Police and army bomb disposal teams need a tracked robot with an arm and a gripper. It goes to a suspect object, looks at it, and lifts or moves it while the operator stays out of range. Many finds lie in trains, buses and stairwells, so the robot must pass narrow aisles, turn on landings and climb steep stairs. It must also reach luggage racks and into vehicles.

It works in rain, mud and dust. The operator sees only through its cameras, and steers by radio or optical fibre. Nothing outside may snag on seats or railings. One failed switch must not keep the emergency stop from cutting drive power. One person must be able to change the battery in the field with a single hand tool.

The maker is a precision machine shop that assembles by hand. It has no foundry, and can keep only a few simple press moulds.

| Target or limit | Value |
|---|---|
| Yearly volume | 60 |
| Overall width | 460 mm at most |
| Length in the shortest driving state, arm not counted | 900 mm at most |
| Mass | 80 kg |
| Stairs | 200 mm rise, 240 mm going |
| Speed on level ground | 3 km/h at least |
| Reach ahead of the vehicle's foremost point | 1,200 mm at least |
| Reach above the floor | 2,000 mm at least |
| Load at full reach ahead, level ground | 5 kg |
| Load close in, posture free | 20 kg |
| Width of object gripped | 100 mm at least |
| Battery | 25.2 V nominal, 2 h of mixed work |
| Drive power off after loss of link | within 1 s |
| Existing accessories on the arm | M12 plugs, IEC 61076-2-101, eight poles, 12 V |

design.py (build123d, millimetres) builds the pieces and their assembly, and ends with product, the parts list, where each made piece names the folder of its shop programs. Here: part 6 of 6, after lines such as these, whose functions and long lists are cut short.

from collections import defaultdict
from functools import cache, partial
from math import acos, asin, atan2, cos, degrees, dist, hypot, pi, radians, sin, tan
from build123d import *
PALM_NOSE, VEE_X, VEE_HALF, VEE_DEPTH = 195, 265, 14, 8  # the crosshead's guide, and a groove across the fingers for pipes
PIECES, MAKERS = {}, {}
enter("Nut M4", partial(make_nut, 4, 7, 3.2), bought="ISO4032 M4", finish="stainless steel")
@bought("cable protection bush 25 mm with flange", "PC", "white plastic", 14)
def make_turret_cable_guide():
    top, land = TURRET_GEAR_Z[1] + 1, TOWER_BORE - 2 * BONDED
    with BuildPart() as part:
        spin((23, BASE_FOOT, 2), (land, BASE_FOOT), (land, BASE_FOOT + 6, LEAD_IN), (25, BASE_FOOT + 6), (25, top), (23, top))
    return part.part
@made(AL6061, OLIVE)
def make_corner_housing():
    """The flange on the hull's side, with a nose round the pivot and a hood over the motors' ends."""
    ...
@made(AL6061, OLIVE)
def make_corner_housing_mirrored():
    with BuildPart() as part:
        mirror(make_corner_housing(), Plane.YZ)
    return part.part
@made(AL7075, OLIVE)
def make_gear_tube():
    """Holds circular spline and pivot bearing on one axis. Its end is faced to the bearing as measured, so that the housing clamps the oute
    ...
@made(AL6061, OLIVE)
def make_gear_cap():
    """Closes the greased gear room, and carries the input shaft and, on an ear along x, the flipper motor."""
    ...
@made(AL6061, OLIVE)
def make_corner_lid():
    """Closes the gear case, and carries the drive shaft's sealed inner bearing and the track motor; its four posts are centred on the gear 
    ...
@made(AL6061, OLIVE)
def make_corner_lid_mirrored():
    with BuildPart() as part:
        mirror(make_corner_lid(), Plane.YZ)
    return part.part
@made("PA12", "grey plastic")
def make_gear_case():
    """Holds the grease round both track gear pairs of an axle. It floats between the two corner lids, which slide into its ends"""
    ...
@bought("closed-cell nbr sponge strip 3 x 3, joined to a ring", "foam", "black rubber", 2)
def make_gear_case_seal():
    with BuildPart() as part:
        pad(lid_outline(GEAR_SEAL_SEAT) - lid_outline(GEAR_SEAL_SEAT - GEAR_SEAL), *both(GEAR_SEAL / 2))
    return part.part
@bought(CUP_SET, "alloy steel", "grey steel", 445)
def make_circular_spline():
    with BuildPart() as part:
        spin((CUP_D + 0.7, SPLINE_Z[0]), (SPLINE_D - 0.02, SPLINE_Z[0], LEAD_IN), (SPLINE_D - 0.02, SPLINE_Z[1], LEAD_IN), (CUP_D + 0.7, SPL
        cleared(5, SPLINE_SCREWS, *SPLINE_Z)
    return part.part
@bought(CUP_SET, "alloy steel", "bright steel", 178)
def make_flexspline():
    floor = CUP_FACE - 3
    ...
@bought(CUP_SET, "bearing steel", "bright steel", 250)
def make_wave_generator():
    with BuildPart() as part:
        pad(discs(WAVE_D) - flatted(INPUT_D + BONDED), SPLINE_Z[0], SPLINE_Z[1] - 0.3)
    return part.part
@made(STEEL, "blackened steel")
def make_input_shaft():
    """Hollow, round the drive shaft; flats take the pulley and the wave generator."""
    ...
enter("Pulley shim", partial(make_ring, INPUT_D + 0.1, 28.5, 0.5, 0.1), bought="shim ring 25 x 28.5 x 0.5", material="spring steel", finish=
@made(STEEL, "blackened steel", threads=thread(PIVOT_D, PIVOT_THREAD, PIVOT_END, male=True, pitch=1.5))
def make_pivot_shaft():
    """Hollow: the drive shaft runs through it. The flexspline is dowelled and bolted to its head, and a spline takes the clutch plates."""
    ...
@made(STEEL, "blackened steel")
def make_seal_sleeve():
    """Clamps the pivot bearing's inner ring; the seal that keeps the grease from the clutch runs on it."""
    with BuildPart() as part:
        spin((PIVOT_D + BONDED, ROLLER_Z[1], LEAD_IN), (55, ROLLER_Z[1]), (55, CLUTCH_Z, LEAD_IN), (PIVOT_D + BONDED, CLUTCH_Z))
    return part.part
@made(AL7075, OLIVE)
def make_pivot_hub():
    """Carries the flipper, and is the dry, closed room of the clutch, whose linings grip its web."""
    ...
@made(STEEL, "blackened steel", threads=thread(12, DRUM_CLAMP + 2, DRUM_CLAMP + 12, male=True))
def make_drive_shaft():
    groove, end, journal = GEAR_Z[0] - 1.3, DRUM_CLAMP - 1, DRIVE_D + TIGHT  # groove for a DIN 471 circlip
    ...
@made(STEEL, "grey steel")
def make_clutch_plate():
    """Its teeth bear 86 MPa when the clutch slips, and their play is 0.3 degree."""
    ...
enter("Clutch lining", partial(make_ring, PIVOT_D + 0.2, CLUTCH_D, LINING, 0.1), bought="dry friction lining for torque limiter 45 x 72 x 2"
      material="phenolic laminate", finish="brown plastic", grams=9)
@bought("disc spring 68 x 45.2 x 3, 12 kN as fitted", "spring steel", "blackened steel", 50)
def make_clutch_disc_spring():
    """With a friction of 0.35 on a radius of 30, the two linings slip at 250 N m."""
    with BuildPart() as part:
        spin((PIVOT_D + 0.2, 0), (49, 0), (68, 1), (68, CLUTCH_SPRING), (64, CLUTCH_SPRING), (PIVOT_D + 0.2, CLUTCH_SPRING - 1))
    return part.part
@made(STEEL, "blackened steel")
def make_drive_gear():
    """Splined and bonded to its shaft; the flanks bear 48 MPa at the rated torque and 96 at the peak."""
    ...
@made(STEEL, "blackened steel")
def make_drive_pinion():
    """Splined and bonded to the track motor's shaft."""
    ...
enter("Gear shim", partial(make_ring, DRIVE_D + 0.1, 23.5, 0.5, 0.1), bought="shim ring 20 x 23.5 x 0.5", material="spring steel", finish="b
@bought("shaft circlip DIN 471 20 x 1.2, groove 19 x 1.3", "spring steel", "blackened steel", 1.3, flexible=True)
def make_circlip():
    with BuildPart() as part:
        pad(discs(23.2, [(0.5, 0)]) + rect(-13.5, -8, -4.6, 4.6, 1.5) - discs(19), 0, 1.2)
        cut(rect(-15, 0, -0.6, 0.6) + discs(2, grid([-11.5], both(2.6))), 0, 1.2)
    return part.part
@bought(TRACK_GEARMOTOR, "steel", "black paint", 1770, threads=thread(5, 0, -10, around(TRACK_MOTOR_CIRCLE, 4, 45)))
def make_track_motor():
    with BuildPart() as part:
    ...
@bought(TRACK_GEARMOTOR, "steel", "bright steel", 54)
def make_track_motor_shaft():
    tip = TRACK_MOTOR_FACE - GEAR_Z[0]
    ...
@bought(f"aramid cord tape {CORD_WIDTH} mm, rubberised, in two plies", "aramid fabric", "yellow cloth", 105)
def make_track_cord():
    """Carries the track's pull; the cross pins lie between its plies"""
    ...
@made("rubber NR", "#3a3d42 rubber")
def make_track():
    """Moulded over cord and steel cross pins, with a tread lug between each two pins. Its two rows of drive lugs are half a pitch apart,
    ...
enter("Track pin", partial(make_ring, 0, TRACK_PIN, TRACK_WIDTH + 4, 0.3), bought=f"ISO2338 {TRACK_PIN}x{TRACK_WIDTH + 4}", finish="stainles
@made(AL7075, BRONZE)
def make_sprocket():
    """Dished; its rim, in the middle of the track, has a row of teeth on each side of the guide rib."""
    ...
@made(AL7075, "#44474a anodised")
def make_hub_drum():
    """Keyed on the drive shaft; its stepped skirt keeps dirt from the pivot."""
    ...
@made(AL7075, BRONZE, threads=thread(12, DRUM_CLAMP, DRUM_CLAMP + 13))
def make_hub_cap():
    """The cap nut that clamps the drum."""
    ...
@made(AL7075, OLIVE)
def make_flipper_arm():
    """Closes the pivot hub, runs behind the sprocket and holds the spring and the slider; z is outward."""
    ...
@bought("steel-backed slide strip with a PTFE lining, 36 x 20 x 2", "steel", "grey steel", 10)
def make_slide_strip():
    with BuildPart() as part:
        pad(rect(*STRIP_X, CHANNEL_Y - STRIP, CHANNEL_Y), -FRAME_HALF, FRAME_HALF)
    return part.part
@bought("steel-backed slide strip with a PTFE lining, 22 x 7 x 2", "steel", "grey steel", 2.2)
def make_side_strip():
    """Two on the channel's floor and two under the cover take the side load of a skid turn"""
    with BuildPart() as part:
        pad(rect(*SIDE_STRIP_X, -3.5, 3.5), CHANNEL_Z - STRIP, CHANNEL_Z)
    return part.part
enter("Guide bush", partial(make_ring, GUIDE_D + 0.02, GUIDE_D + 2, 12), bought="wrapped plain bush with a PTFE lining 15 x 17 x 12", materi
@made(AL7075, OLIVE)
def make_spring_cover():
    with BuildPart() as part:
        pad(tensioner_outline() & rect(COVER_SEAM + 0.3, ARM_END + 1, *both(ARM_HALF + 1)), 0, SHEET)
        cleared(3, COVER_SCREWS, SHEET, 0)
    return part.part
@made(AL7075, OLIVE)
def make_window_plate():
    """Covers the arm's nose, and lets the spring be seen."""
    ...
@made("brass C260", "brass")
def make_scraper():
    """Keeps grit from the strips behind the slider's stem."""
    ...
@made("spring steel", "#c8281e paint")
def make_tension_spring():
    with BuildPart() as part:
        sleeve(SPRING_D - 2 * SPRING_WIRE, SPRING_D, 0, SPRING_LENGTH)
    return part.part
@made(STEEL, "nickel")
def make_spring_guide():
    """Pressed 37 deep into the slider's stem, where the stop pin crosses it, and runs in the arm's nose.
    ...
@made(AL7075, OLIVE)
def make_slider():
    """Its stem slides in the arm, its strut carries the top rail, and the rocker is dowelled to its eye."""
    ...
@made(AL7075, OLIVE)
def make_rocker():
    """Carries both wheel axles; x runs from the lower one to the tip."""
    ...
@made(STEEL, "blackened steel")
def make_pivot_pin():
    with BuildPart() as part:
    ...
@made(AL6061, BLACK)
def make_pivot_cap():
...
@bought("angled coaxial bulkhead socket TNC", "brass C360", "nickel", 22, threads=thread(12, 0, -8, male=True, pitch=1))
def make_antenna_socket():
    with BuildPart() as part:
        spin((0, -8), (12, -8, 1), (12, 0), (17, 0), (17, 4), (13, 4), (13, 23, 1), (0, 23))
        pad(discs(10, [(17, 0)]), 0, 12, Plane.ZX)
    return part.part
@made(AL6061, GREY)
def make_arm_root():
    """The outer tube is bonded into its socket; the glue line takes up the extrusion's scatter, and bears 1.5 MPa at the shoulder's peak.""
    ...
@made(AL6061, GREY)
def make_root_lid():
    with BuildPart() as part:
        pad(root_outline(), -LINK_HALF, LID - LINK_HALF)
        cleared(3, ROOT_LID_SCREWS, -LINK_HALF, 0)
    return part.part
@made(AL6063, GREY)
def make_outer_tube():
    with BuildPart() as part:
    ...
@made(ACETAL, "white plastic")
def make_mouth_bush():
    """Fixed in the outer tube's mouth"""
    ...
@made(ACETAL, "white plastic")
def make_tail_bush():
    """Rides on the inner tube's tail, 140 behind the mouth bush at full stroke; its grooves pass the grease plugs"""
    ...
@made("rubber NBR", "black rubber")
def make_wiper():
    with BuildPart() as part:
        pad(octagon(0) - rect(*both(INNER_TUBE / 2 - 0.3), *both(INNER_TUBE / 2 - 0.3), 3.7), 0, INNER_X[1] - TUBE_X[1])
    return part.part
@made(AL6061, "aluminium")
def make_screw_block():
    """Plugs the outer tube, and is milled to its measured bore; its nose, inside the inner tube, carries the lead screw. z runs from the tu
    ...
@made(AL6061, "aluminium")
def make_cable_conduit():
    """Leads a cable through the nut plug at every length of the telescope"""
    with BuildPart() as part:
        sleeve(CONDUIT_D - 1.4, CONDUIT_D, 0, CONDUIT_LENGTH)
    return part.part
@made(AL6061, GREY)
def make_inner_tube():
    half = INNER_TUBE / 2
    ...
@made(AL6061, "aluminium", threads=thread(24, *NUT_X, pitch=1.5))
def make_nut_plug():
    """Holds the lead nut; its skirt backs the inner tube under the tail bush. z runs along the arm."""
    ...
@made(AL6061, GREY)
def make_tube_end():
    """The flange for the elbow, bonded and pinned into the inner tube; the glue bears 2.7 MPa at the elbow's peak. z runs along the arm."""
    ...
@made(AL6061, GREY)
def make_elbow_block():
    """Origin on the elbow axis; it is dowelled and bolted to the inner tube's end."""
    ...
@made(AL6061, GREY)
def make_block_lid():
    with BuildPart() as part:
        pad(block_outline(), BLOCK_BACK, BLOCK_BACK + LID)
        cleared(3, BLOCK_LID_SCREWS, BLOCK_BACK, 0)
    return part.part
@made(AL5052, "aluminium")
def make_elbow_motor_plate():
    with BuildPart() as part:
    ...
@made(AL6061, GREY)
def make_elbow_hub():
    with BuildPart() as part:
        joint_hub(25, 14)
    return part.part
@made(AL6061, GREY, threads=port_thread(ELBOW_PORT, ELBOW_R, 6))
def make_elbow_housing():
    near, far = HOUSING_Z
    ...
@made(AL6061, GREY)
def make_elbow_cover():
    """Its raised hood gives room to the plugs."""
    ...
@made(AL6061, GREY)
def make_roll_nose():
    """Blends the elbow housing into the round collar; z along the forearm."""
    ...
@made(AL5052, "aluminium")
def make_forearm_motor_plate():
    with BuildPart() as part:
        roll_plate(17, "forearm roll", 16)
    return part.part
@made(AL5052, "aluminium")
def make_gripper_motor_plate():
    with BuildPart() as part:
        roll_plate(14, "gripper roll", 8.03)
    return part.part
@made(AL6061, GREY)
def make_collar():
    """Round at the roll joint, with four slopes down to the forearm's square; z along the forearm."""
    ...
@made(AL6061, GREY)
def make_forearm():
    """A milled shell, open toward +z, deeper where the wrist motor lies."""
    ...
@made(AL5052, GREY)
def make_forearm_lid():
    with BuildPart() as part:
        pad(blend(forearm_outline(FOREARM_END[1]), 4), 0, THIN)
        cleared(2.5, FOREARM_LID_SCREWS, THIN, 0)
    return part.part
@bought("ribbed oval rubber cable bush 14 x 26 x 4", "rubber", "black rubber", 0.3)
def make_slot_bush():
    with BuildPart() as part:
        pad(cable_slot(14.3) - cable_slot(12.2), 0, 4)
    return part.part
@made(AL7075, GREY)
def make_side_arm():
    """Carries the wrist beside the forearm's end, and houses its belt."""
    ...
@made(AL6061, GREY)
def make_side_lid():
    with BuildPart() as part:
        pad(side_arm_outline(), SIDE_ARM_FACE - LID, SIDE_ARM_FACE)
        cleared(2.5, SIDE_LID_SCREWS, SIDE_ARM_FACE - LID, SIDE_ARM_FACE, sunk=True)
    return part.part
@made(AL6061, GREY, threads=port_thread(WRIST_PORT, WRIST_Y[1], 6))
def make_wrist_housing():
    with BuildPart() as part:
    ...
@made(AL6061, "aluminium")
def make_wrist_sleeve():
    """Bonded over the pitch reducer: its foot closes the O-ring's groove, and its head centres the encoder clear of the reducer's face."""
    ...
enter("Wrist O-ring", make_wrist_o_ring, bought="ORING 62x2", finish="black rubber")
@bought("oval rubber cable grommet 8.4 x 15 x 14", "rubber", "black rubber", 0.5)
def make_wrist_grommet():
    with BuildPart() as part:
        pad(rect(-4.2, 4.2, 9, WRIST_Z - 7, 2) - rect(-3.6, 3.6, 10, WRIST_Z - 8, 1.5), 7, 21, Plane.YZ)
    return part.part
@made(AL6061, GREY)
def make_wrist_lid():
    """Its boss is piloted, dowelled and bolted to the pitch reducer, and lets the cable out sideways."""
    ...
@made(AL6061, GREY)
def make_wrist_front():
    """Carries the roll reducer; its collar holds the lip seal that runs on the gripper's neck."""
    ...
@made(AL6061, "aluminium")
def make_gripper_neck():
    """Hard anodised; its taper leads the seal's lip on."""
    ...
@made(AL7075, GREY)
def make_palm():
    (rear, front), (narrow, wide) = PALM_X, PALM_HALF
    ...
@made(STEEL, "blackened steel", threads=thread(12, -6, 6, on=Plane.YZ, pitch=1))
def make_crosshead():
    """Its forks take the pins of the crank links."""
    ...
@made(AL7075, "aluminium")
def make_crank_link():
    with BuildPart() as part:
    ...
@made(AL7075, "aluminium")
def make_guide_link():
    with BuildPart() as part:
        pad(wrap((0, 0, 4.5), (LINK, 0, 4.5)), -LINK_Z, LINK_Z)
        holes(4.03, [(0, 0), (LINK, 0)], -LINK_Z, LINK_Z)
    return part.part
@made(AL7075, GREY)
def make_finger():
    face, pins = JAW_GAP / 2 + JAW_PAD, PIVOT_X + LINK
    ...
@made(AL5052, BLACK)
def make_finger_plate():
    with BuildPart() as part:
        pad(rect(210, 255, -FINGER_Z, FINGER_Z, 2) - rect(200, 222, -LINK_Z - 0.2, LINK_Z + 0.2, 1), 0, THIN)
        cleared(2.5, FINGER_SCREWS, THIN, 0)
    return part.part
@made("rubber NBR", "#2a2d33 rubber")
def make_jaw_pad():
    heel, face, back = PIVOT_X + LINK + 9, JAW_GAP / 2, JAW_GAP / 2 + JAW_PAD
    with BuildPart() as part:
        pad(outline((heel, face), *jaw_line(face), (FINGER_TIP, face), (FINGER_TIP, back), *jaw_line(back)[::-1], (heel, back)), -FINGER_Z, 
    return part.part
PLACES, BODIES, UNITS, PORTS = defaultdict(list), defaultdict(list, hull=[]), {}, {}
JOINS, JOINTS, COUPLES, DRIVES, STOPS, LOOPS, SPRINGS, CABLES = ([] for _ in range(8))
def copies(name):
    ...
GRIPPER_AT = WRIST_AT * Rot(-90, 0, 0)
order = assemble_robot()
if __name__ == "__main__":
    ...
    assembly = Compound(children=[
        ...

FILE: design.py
        *copies("Set screw M5x20"),  # Set screw M5x20
        *copies("Cap screw M5x20"),  # Cap screw M5x20
        *copies("Pin 8x30"),  # Pin 8x30
        *copies("Hub drum"),  # Hub drum
        *copies("Button screw M3x4"),  # Button screw M3x4
        *copies("Sprocket"),  # Sprocket
        *copies("Button screw M4x12"),  # Button screw M4x12
        *copies("Hub cap"),  # Hub cap
        *copies("Top rail"),  # Top rail
        *copies("Cap screw M5x25"),  # Cap screw M5x25
        *copies("Track cord"),  # Track cord
        *copies("Track pin"),  # Track pin
        *copies("Track"),  # Track
        *copies("Dock plate"),  # Dock plate
        *copies("Guide pin"),  # Guide pin
        *copies("Cap screw M3x4"),  # Cap screw M3x4
        *copies("Battery socket"),  # Battery socket
        *copies("Dock box"),  # Dock box
        *copies("Link socket"),  # Link socket
        *copies("Link socket nut"),  # Link socket nut
        *copies("Cap screw M3x14"),  # Cap screw M3x14
        *copies("Deck"),  # Deck
        *copies("Grommet 36"),  # Grommet 36
        *copies("Radio"),  # Radio
        *copies("Aerial plug"),  # Aerial plug
        *copies("Tower"),  # Tower
        *copies("Button screw M5x16"),  # Button screw M5x16
        *copies("Button screw M4x14"),  # Button screw M4x14
        *copies("Service lid"),  # Service lid
        *copies("Battery rail"),  # Battery rail
        *copies("Button screw M3x10"),  # Button screw M3x10
        *copies("Whip bracket"),  # Whip bracket
        *copies("Deck gasket"),  # Deck gasket
        *copies("Gasket stop"),  # Gasket stop
        *copies("Button screw M4x10"),  # Button screw M4x10
        *copies("Battery case"),  # Battery case
        *copies("Guide socket"),  # Guide socket
        *copies("Battery handle"),  # Battery handle
        *copies("Charge gauge"),  # Charge gauge
        *copies("Button screw M5x10"),  # Button screw M5x10
        *copies("Button screw M2.5x8"),  # Button screw M2.5x8
        *copies("Battery plug"),  # Battery plug
        *copies("Battery monitor"),  # Battery monitor
        *copies("Cleat"),  # Cleat
        *copies("Sunk screw M2.5x6"),  # Sunk screw M2.5x6
        *copies("Battery base"),  # Battery base
        *copies("Battery catch"),  # Battery catch
        *copies("Battery key"),  # Battery key
        *copies("Cell pack"),  # Cell pack
        *copies("Cap screw M5x14"),  # Cap screw M5x14
        *copies("Whip antenna"),  # Whip antenna
        *copies("Shoulder core"),  # Shoulder core
        *copies("Pedestal"),  # Pedestal
        *copies("Motor 45"),  # Motor 45
        *copies("Motor 45 shaft"),  # Motor 45 shaft
        *copies("Sunk screw M3x10"),  # Sunk screw M3x10
        *copies("Turret pinion"),  # Turret pinion
        *copies("Cap screw M5x12"),  # Cap screw M5x12
        *copies("Turret reducer housing"),  # Turret reducer housing
        *copies("Turret reducer output"),  # Turret reducer output
        *copies("Turret reducer input"),  # Turret reducer input
        *copies("Turret gear"),  # Turret gear
        *copies("Cap screw M3x30"),  # Cap screw M3x30
        *copies("Tower plate"),  # Tower plate
        *copies("Slewing hub"),  # Slewing hub
        *copies("Crossed roller 120 outer ring"),  # Crossed roller 120 outer ring
        *copies("Crossed roller 120 inner ring"),  # Crossed roller 120 inner ring
        *copies("Face seal 134"),  # Face seal 134
        *copies("Turret base"),  # Turret base
        *copies("Lead bush 2.5"),  # Lead bush 2.5
        *copies("Encoder 80 stator"),  # Encoder 80 stator
        *copies("Encoder 80 rotor"),  # Encoder 80 rotor
        *copies("Cap screw M4x18"),  # Cap screw M4x18
        *copies("Cap screw M4x12"),  # Cap screw M4x12
        *copies("Turret cable guide"),  # Turret cable guide
        *copies("Accessory mount"),  # Accessory mount
        *copies("Cap screw M4x14"),  # Cap screw M4x14
        *copies("Button screw M5x6"),  # Button screw M5x6
        *copies("Shoulder camera"),  # Shoulder camera
        *copies("Cap screw M3x8"),  # Cap screw M3x8
        *copies("Accessory socket"),  # Accessory socket
        *copies("Port cap"),  # Port cap
        *copies("Antenna bracket"),  # Antenna bracket
        *copies("Antenna socket"),  # Antenna socket
        *copies("Rod antenna"),  # Rod antenna
        *copies("Shoulder plate"),  # Shoulder plate
        *copies("Grommet 24"),  # Grommet 24
        *copies("Reducer 32 housing"),  # Reducer 32 housing
        *copies("Reducer 32 output"),  # Reducer 32 output
        *copies("Reducer 32 input"),  # Reducer 32 input
        *copies("Shoulder cable guide"),  # Shoulder cable guide
        *copies("Motor 60"),  # Motor 60
        *copies("Motor 60 shaft"),  # Motor 60 shaft
        *copies("Pulley 96T bore 30"),  # Pulley 96T bore 30
        *copies("Pulley 16T bore 8"),  # Pulley 16T bore 8
        *copies("Belt 468"),  # Belt 468
        *copies("Arm drive"),  # Arm drive
        *copies("Arm junction"),  # Arm junction
        *copies("Power plug"),  # Power plug
        *copies("Angled power plug"),  # Angled power plug
        *copies("Angled motor plug"),  # Angled motor plug
        *copies("Shoulder cover"),  # Shoulder cover
        *copies("Shoulder hub"),  # Shoulder hub
        *copies("Diamond pin 8x45"),  # Diamond pin 8x45
        *copies("Encoder 85 stator"),  # Encoder 85 stator
        *copies("Encoder 85 rotor"),  # Encoder 85 rotor
        *copies("Lip seal 85"),  # Lip seal 85
        *copies("Screw block"),  # Screw block
        *copies("Lead screw"),  # Lead screw
        *copies("Bearing 7000 outer ring"),  # Bearing 7000 outer ring
        *copies("Bearing 7000 inner ring"),  # Bearing 7000 inner ring
        *copies("Lead nut"),  # Lead nut
        *copies("Thin nut"),  # Thin nut
        *copies("Telescope motor"),  # Telescope motor
        *copies("Telescope motor shaft"),  # Telescope motor shaft
        *copies("Nut plug"),  # Nut plug
        *copies("Cable conduit"),  # Cable conduit
        *copies("End washer"),  # End washer
        *copies("Inner tube"),  # Inner tube
        *copies("Tube end"),  # Tube end
        *copies("Pin 6x8"),  # Pin 6x8
        *copies("Wiper"),  # Wiper
        *copies("Mouth bush"),  # Mouth bush
        *copies("Tail bush"),  # Tail bush
        *copies("Arm root"),  # Arm root
        *copies("Outer tube"),  # Outer tube
        *copies("Cap screw M6x50"),  # Cap screw M6x50
        *copies("Button screw M2.5x4"),  # Button screw M2.5x4
        *copies("Root lid"),  # Root lid
        *copies("Elbow block"),  # Elbow block
        *copies("Reducer 25 housing"),  # Reducer 25 housing
        *copies("Reducer 25 output"),  # Reducer 25 output
        *copies("Reducer 25 input"),  # Reducer 25 input
        *copies("Elbow cable guide"),  # Elbow cable guide
        *copies("Sunk screw M4x14"),  # Sunk screw M4x14
        *copies("Elbow motor plate"),  # Elbow motor plate
        *copies("Elbow pulley 72T bore 24"),  # Elbow pulley 72T bore 24
        *copies("Elbow pulley 16T bore 5"),  # Elbow pulley 16T bore 5
        *copies("Belt 282"),  # Belt 282
        *copies("Elbow hub"),  # Elbow hub
        *copies("Diamond pin 6x28"),  # Diamond pin 6x28
        *copies("Encoder 60 stator"),  # Encoder 60 stator
        *copies("Encoder 60 rotor"),  # Encoder 60 rotor
        *copies("Lip seal 60"),  # Lip seal 60
        *copies("Cap screw M5x16"),  # Cap screw M5x16
        *copies("Motor plug"),  # Motor plug
        *copies("Block lid"),  # Block lid
        *copies("Elbow housing"),  # Elbow housing
        *copies("Arm hub"),  # Arm hub
        *copies("Roll nose"),  # Roll nose
        *copies("Reducer 17 housing"),  # Reducer 17 housing
        *copies("Reducer 17 output"),  # Reducer 17 output
        *copies("Reducer 17 input"),  # Reducer 17 input
        *copies("Forearm roll cable guide"),  # Forearm roll cable guide
        *copies("Button screw M3x12"),  # Button screw M3x12
        *copies("Forearm motor plate"),  # Forearm motor plate
        *copies("Grommet 16"),  # Grommet 16
        *copies("Motor 22"),  # Motor 22
        *copies("Motor 22 shaft"),  # Motor 22 shaft
        *copies("Pulley 42T bore 18"),  # Pulley 42T bore 18
        *copies("Pulley 16T bore 4"),  # Pulley 16T bore 4
        *copies("Belt 112"),  # Belt 112
        *copies("Standoff M3x14"),  # Standoff M3x14
        *copies("Collar"),  # Collar
        *copies("Pin 4x12"),  # Pin 4x12
        *copies("Diamond pin 4x12"),  # Diamond pin 4x12
        *copies("Encoder 40 stator"),  # Encoder 40 stator
        *copies("Encoder 40 rotor"),  # Encoder 40 rotor
        *copies("Lip seal 40"),  # Lip seal 40
        *copies("Face seal 78"),  # Face seal 78
        *copies("Cap screw M4x30"),  # Cap screw M4x30
        *copies("Elbow cover"),  # Elbow cover
        *copies("Forearm"),  # Forearm
        *copies("Cap screw M4x55"),  # Cap screw M4x55
        *copies("Side arm"),  # Side arm
        *copies("Lead bush 4"),  # Lead bush 4
        *copies("Slot bush"),  # Slot bush
        *copies("Pin 3x10"),  # Pin 3x10
        *copies("Diamond pin 3x10"),  # Diamond pin 3x10
        *copies("Sunk screw M4x12"),  # Sunk screw M4x12
        *copies("Wrist cable guide"),  # Wrist cable guide
        *copies("Pulley 68T bore 18"),  # Pulley 68T bore 18
        *copies("Pulley 16T bore 5"),  # Pulley 16T bore 5
        *copies("Belt 404"),  # Belt 404
        *copies("Side lid"),  # Side lid
        *copies("Sunk screw M2.5x8"),  # Sunk screw M2.5x8
        *copies("Forearm lid"),  # Forearm lid
        *copies("Wrist housing"),  # Wrist housing
        *copies("Wrist O-ring"),  # Wrist O-ring
        *copies("Wrist sleeve"),  # Wrist sleeve
        *copies("Wrist lid"),  # Wrist lid
        *copies("Wrist grommet"),  # Wrist grommet
        *copies("Wrist front"),  # Wrist front
        *copies("Reducer 14 housing"),  # Reducer 14 housing
        *copies("Reducer 14 output"),  # Reducer 14 output
        *copies("Reducer 14 input"),  # Reducer 14 input
        *copies("Lip seal 42"),  # Lip seal 42
        *copies("Gripper motor plate"),  # Gripper motor plate
        *copies("Pulley 30T bore 14"),  # Pulley 30T bore 14
        *copies("Pulley 26T bore 4"),  # Pulley 26T bore 4
        *copies("Belt 130"),  # Belt 130
        *copies("Standoff M3x15"),  # Standoff M3x15
        *copies("Slip ring sleeve"),  # Slip ring sleeve
        *copies("Slip ring stator"),  # Slip ring stator
        *copies("Slip ring rotor"),  # Slip ring rotor
        *copies("Sunk screw M4x40"),  # Sunk screw M4x40
        *copies("Palm"),  # Palm
        *copies("Jaw motor"),  # Jaw motor
        *copies("Jaw spindle"),  # Jaw spindle
        *copies("Cap screw M2.5x10"),  # Cap screw M2.5x10
        *copies("Gripper neck"),  # Gripper neck
        *copies("Cap screw M3x60"),  # Cap screw M3x60
        *copies("Crosshead"),  # Crosshead
        *copies("Jaw nut"),  # Jaw nut
        *copies("Finger"),  # Finger
        *copies("Jaw pad"),  # Jaw pad
        *copies("Finger plate"),  # Finger plate
        *copies("Crank link"),  # Crank link
        *copies("Guide link"),  # Guide link
        *copies("Pin 4x22"),  # Pin 4x22
        *copies("Pin 4x16"),  # Pin 4x16
        *copies("Pin 4x28"),  # Pin 4x28
        *copies("Gripper camera"),  # Gripper camera
    ])

    flippers = [joint["name"] for joint in JOINTS if joint["name"].endswith("flipper")]
    sprockets = [joint["name"] for joint in JOINTS if joint["name"].endswith("sprocket")]
    product = {
        "name": "Four-flipper bomb disposal robot",
        "yearly": 60,

        "pieces": {name: PIECES[name] for name in PLACES},
        "bodies": BODIES, "joins": JOINS, "stops": STOPS, "loops": LOOPS, "couples": COUPLES, "springs": SPRINGS, "drives": DRIVES,
        # Each range is that of its joint alone. The controller also keeps the arm off flippers and antennas, and shortens its reach to the side,
        # where the narrow chassis would tip
        "joints": JOINTS,
        # 5 kg at full reach; 20 kg with the gripper hanging and the load within 380 mm of the elbow's plumb line
        "tools": [{"on": "Palm-1", "at": list((GRIPPER_AT * Pos(VEE_X, 0)).position), "payload_kg": 5}],
        # Rails: 25.2 V (29.4 charged), 100 A in 16 mm2 from the cells by the monitor, dock plug and main fuse, and through two contactors in series to the bus block.
        # The first contactor and the precharge relay charge the drives through the resistor (13 A at most); 0.2 s later the second contactor bridges relay and resistor,
        # and the relay opens. So each channel of the stop, alone, cuts every way to the bus: the first contactor, or the second one and the relay.
        # Bus: five ways of 30 A in 4 mm2. One for each corner's two drives (20 A together at rated load: a 300 W track motor, 3 x 2.5 mm2, and a 100 W flipper motor),
        # and one to the shoulder's junction. That feeds the drives of turret, shoulder and telescope (10 A, 1 mm2 each), and by 15 A in 1.5 mm2 the elbow's drive and
        # the hubs in elbow housing (forearm roll) and forearm (wrist, gripper roll, jaws): 290 W in all.
        # CAN and Ethernet run in a cable of their own from the computer, hub to hub. Each hub switches Ethernet and makes 12 V, 1.5 A for its accessory socket;
        # the shoulder's also for its radio and camera, the forearm's through the slip ring for the gripper's camera.
        # Each motor has one lead to its drive for phases, brake and encoder; each ring encoder has a 5 V lead to its drive.
        # Power board, fed from the fuse holder's 5 A way through the main switch: 12 V, 3 A for computer, hull radio and driving cameras; 5 V, 1 A for its watchdog.
        # The stop buttons on stern and bow lie in series: each has one contact in the feed of either channel's coils, and the watchdog opens their returns after 0.5 s without a link: the drives lose power and the
        # spring brakes close, while the hull's cameras and radio stay on. It closes them again only if both mirror contacts say that they had opened,
        # and if the drives stay dead behind the first contactor alone, which would tell of a welded relay.
        "cables": CABLES,
        # These pairs have their dowel holes reamed through both pieces in a dry fit, and are marked and kept together
        "tolerances": {"together": [["Inner tube", "Tube end"], ["Corner housing", "Gear tube"], ["Corner housing mirrored", "Gear tube"], ["Elbow housing", "Elbow hub"]]},
        "order": order,
        "show": [
            {"move": {name: 240 if "left" in name else -240 for name in sprockets} | dict.fromkeys(flippers, 35), "seconds": 1.2, "steady": True},
            {"move": {"shoulder": -85, "elbow": -55, "wrist": 60, "jaws": 45} | dict.fromkeys(flippers, -6.5), "seconds": 1.4},
            {"move": {"shoulder": -125, "telescope": 200, "elbow": -40, "wrist": 100}, "seconds": 1.4},
            {"move": {"jaws": -15}, "seconds": 0.6},
            {"move": {"shoulder": -70, "turret": 50, "telescope": 60, "elbow": -55, "forearm roll": 60, "wrist": 40, "gripper roll": 90}, "seconds": 1.8},
        ],
        "spec": {"grams": 80000, "volts": 25.2, "run_hours": 2},
    }
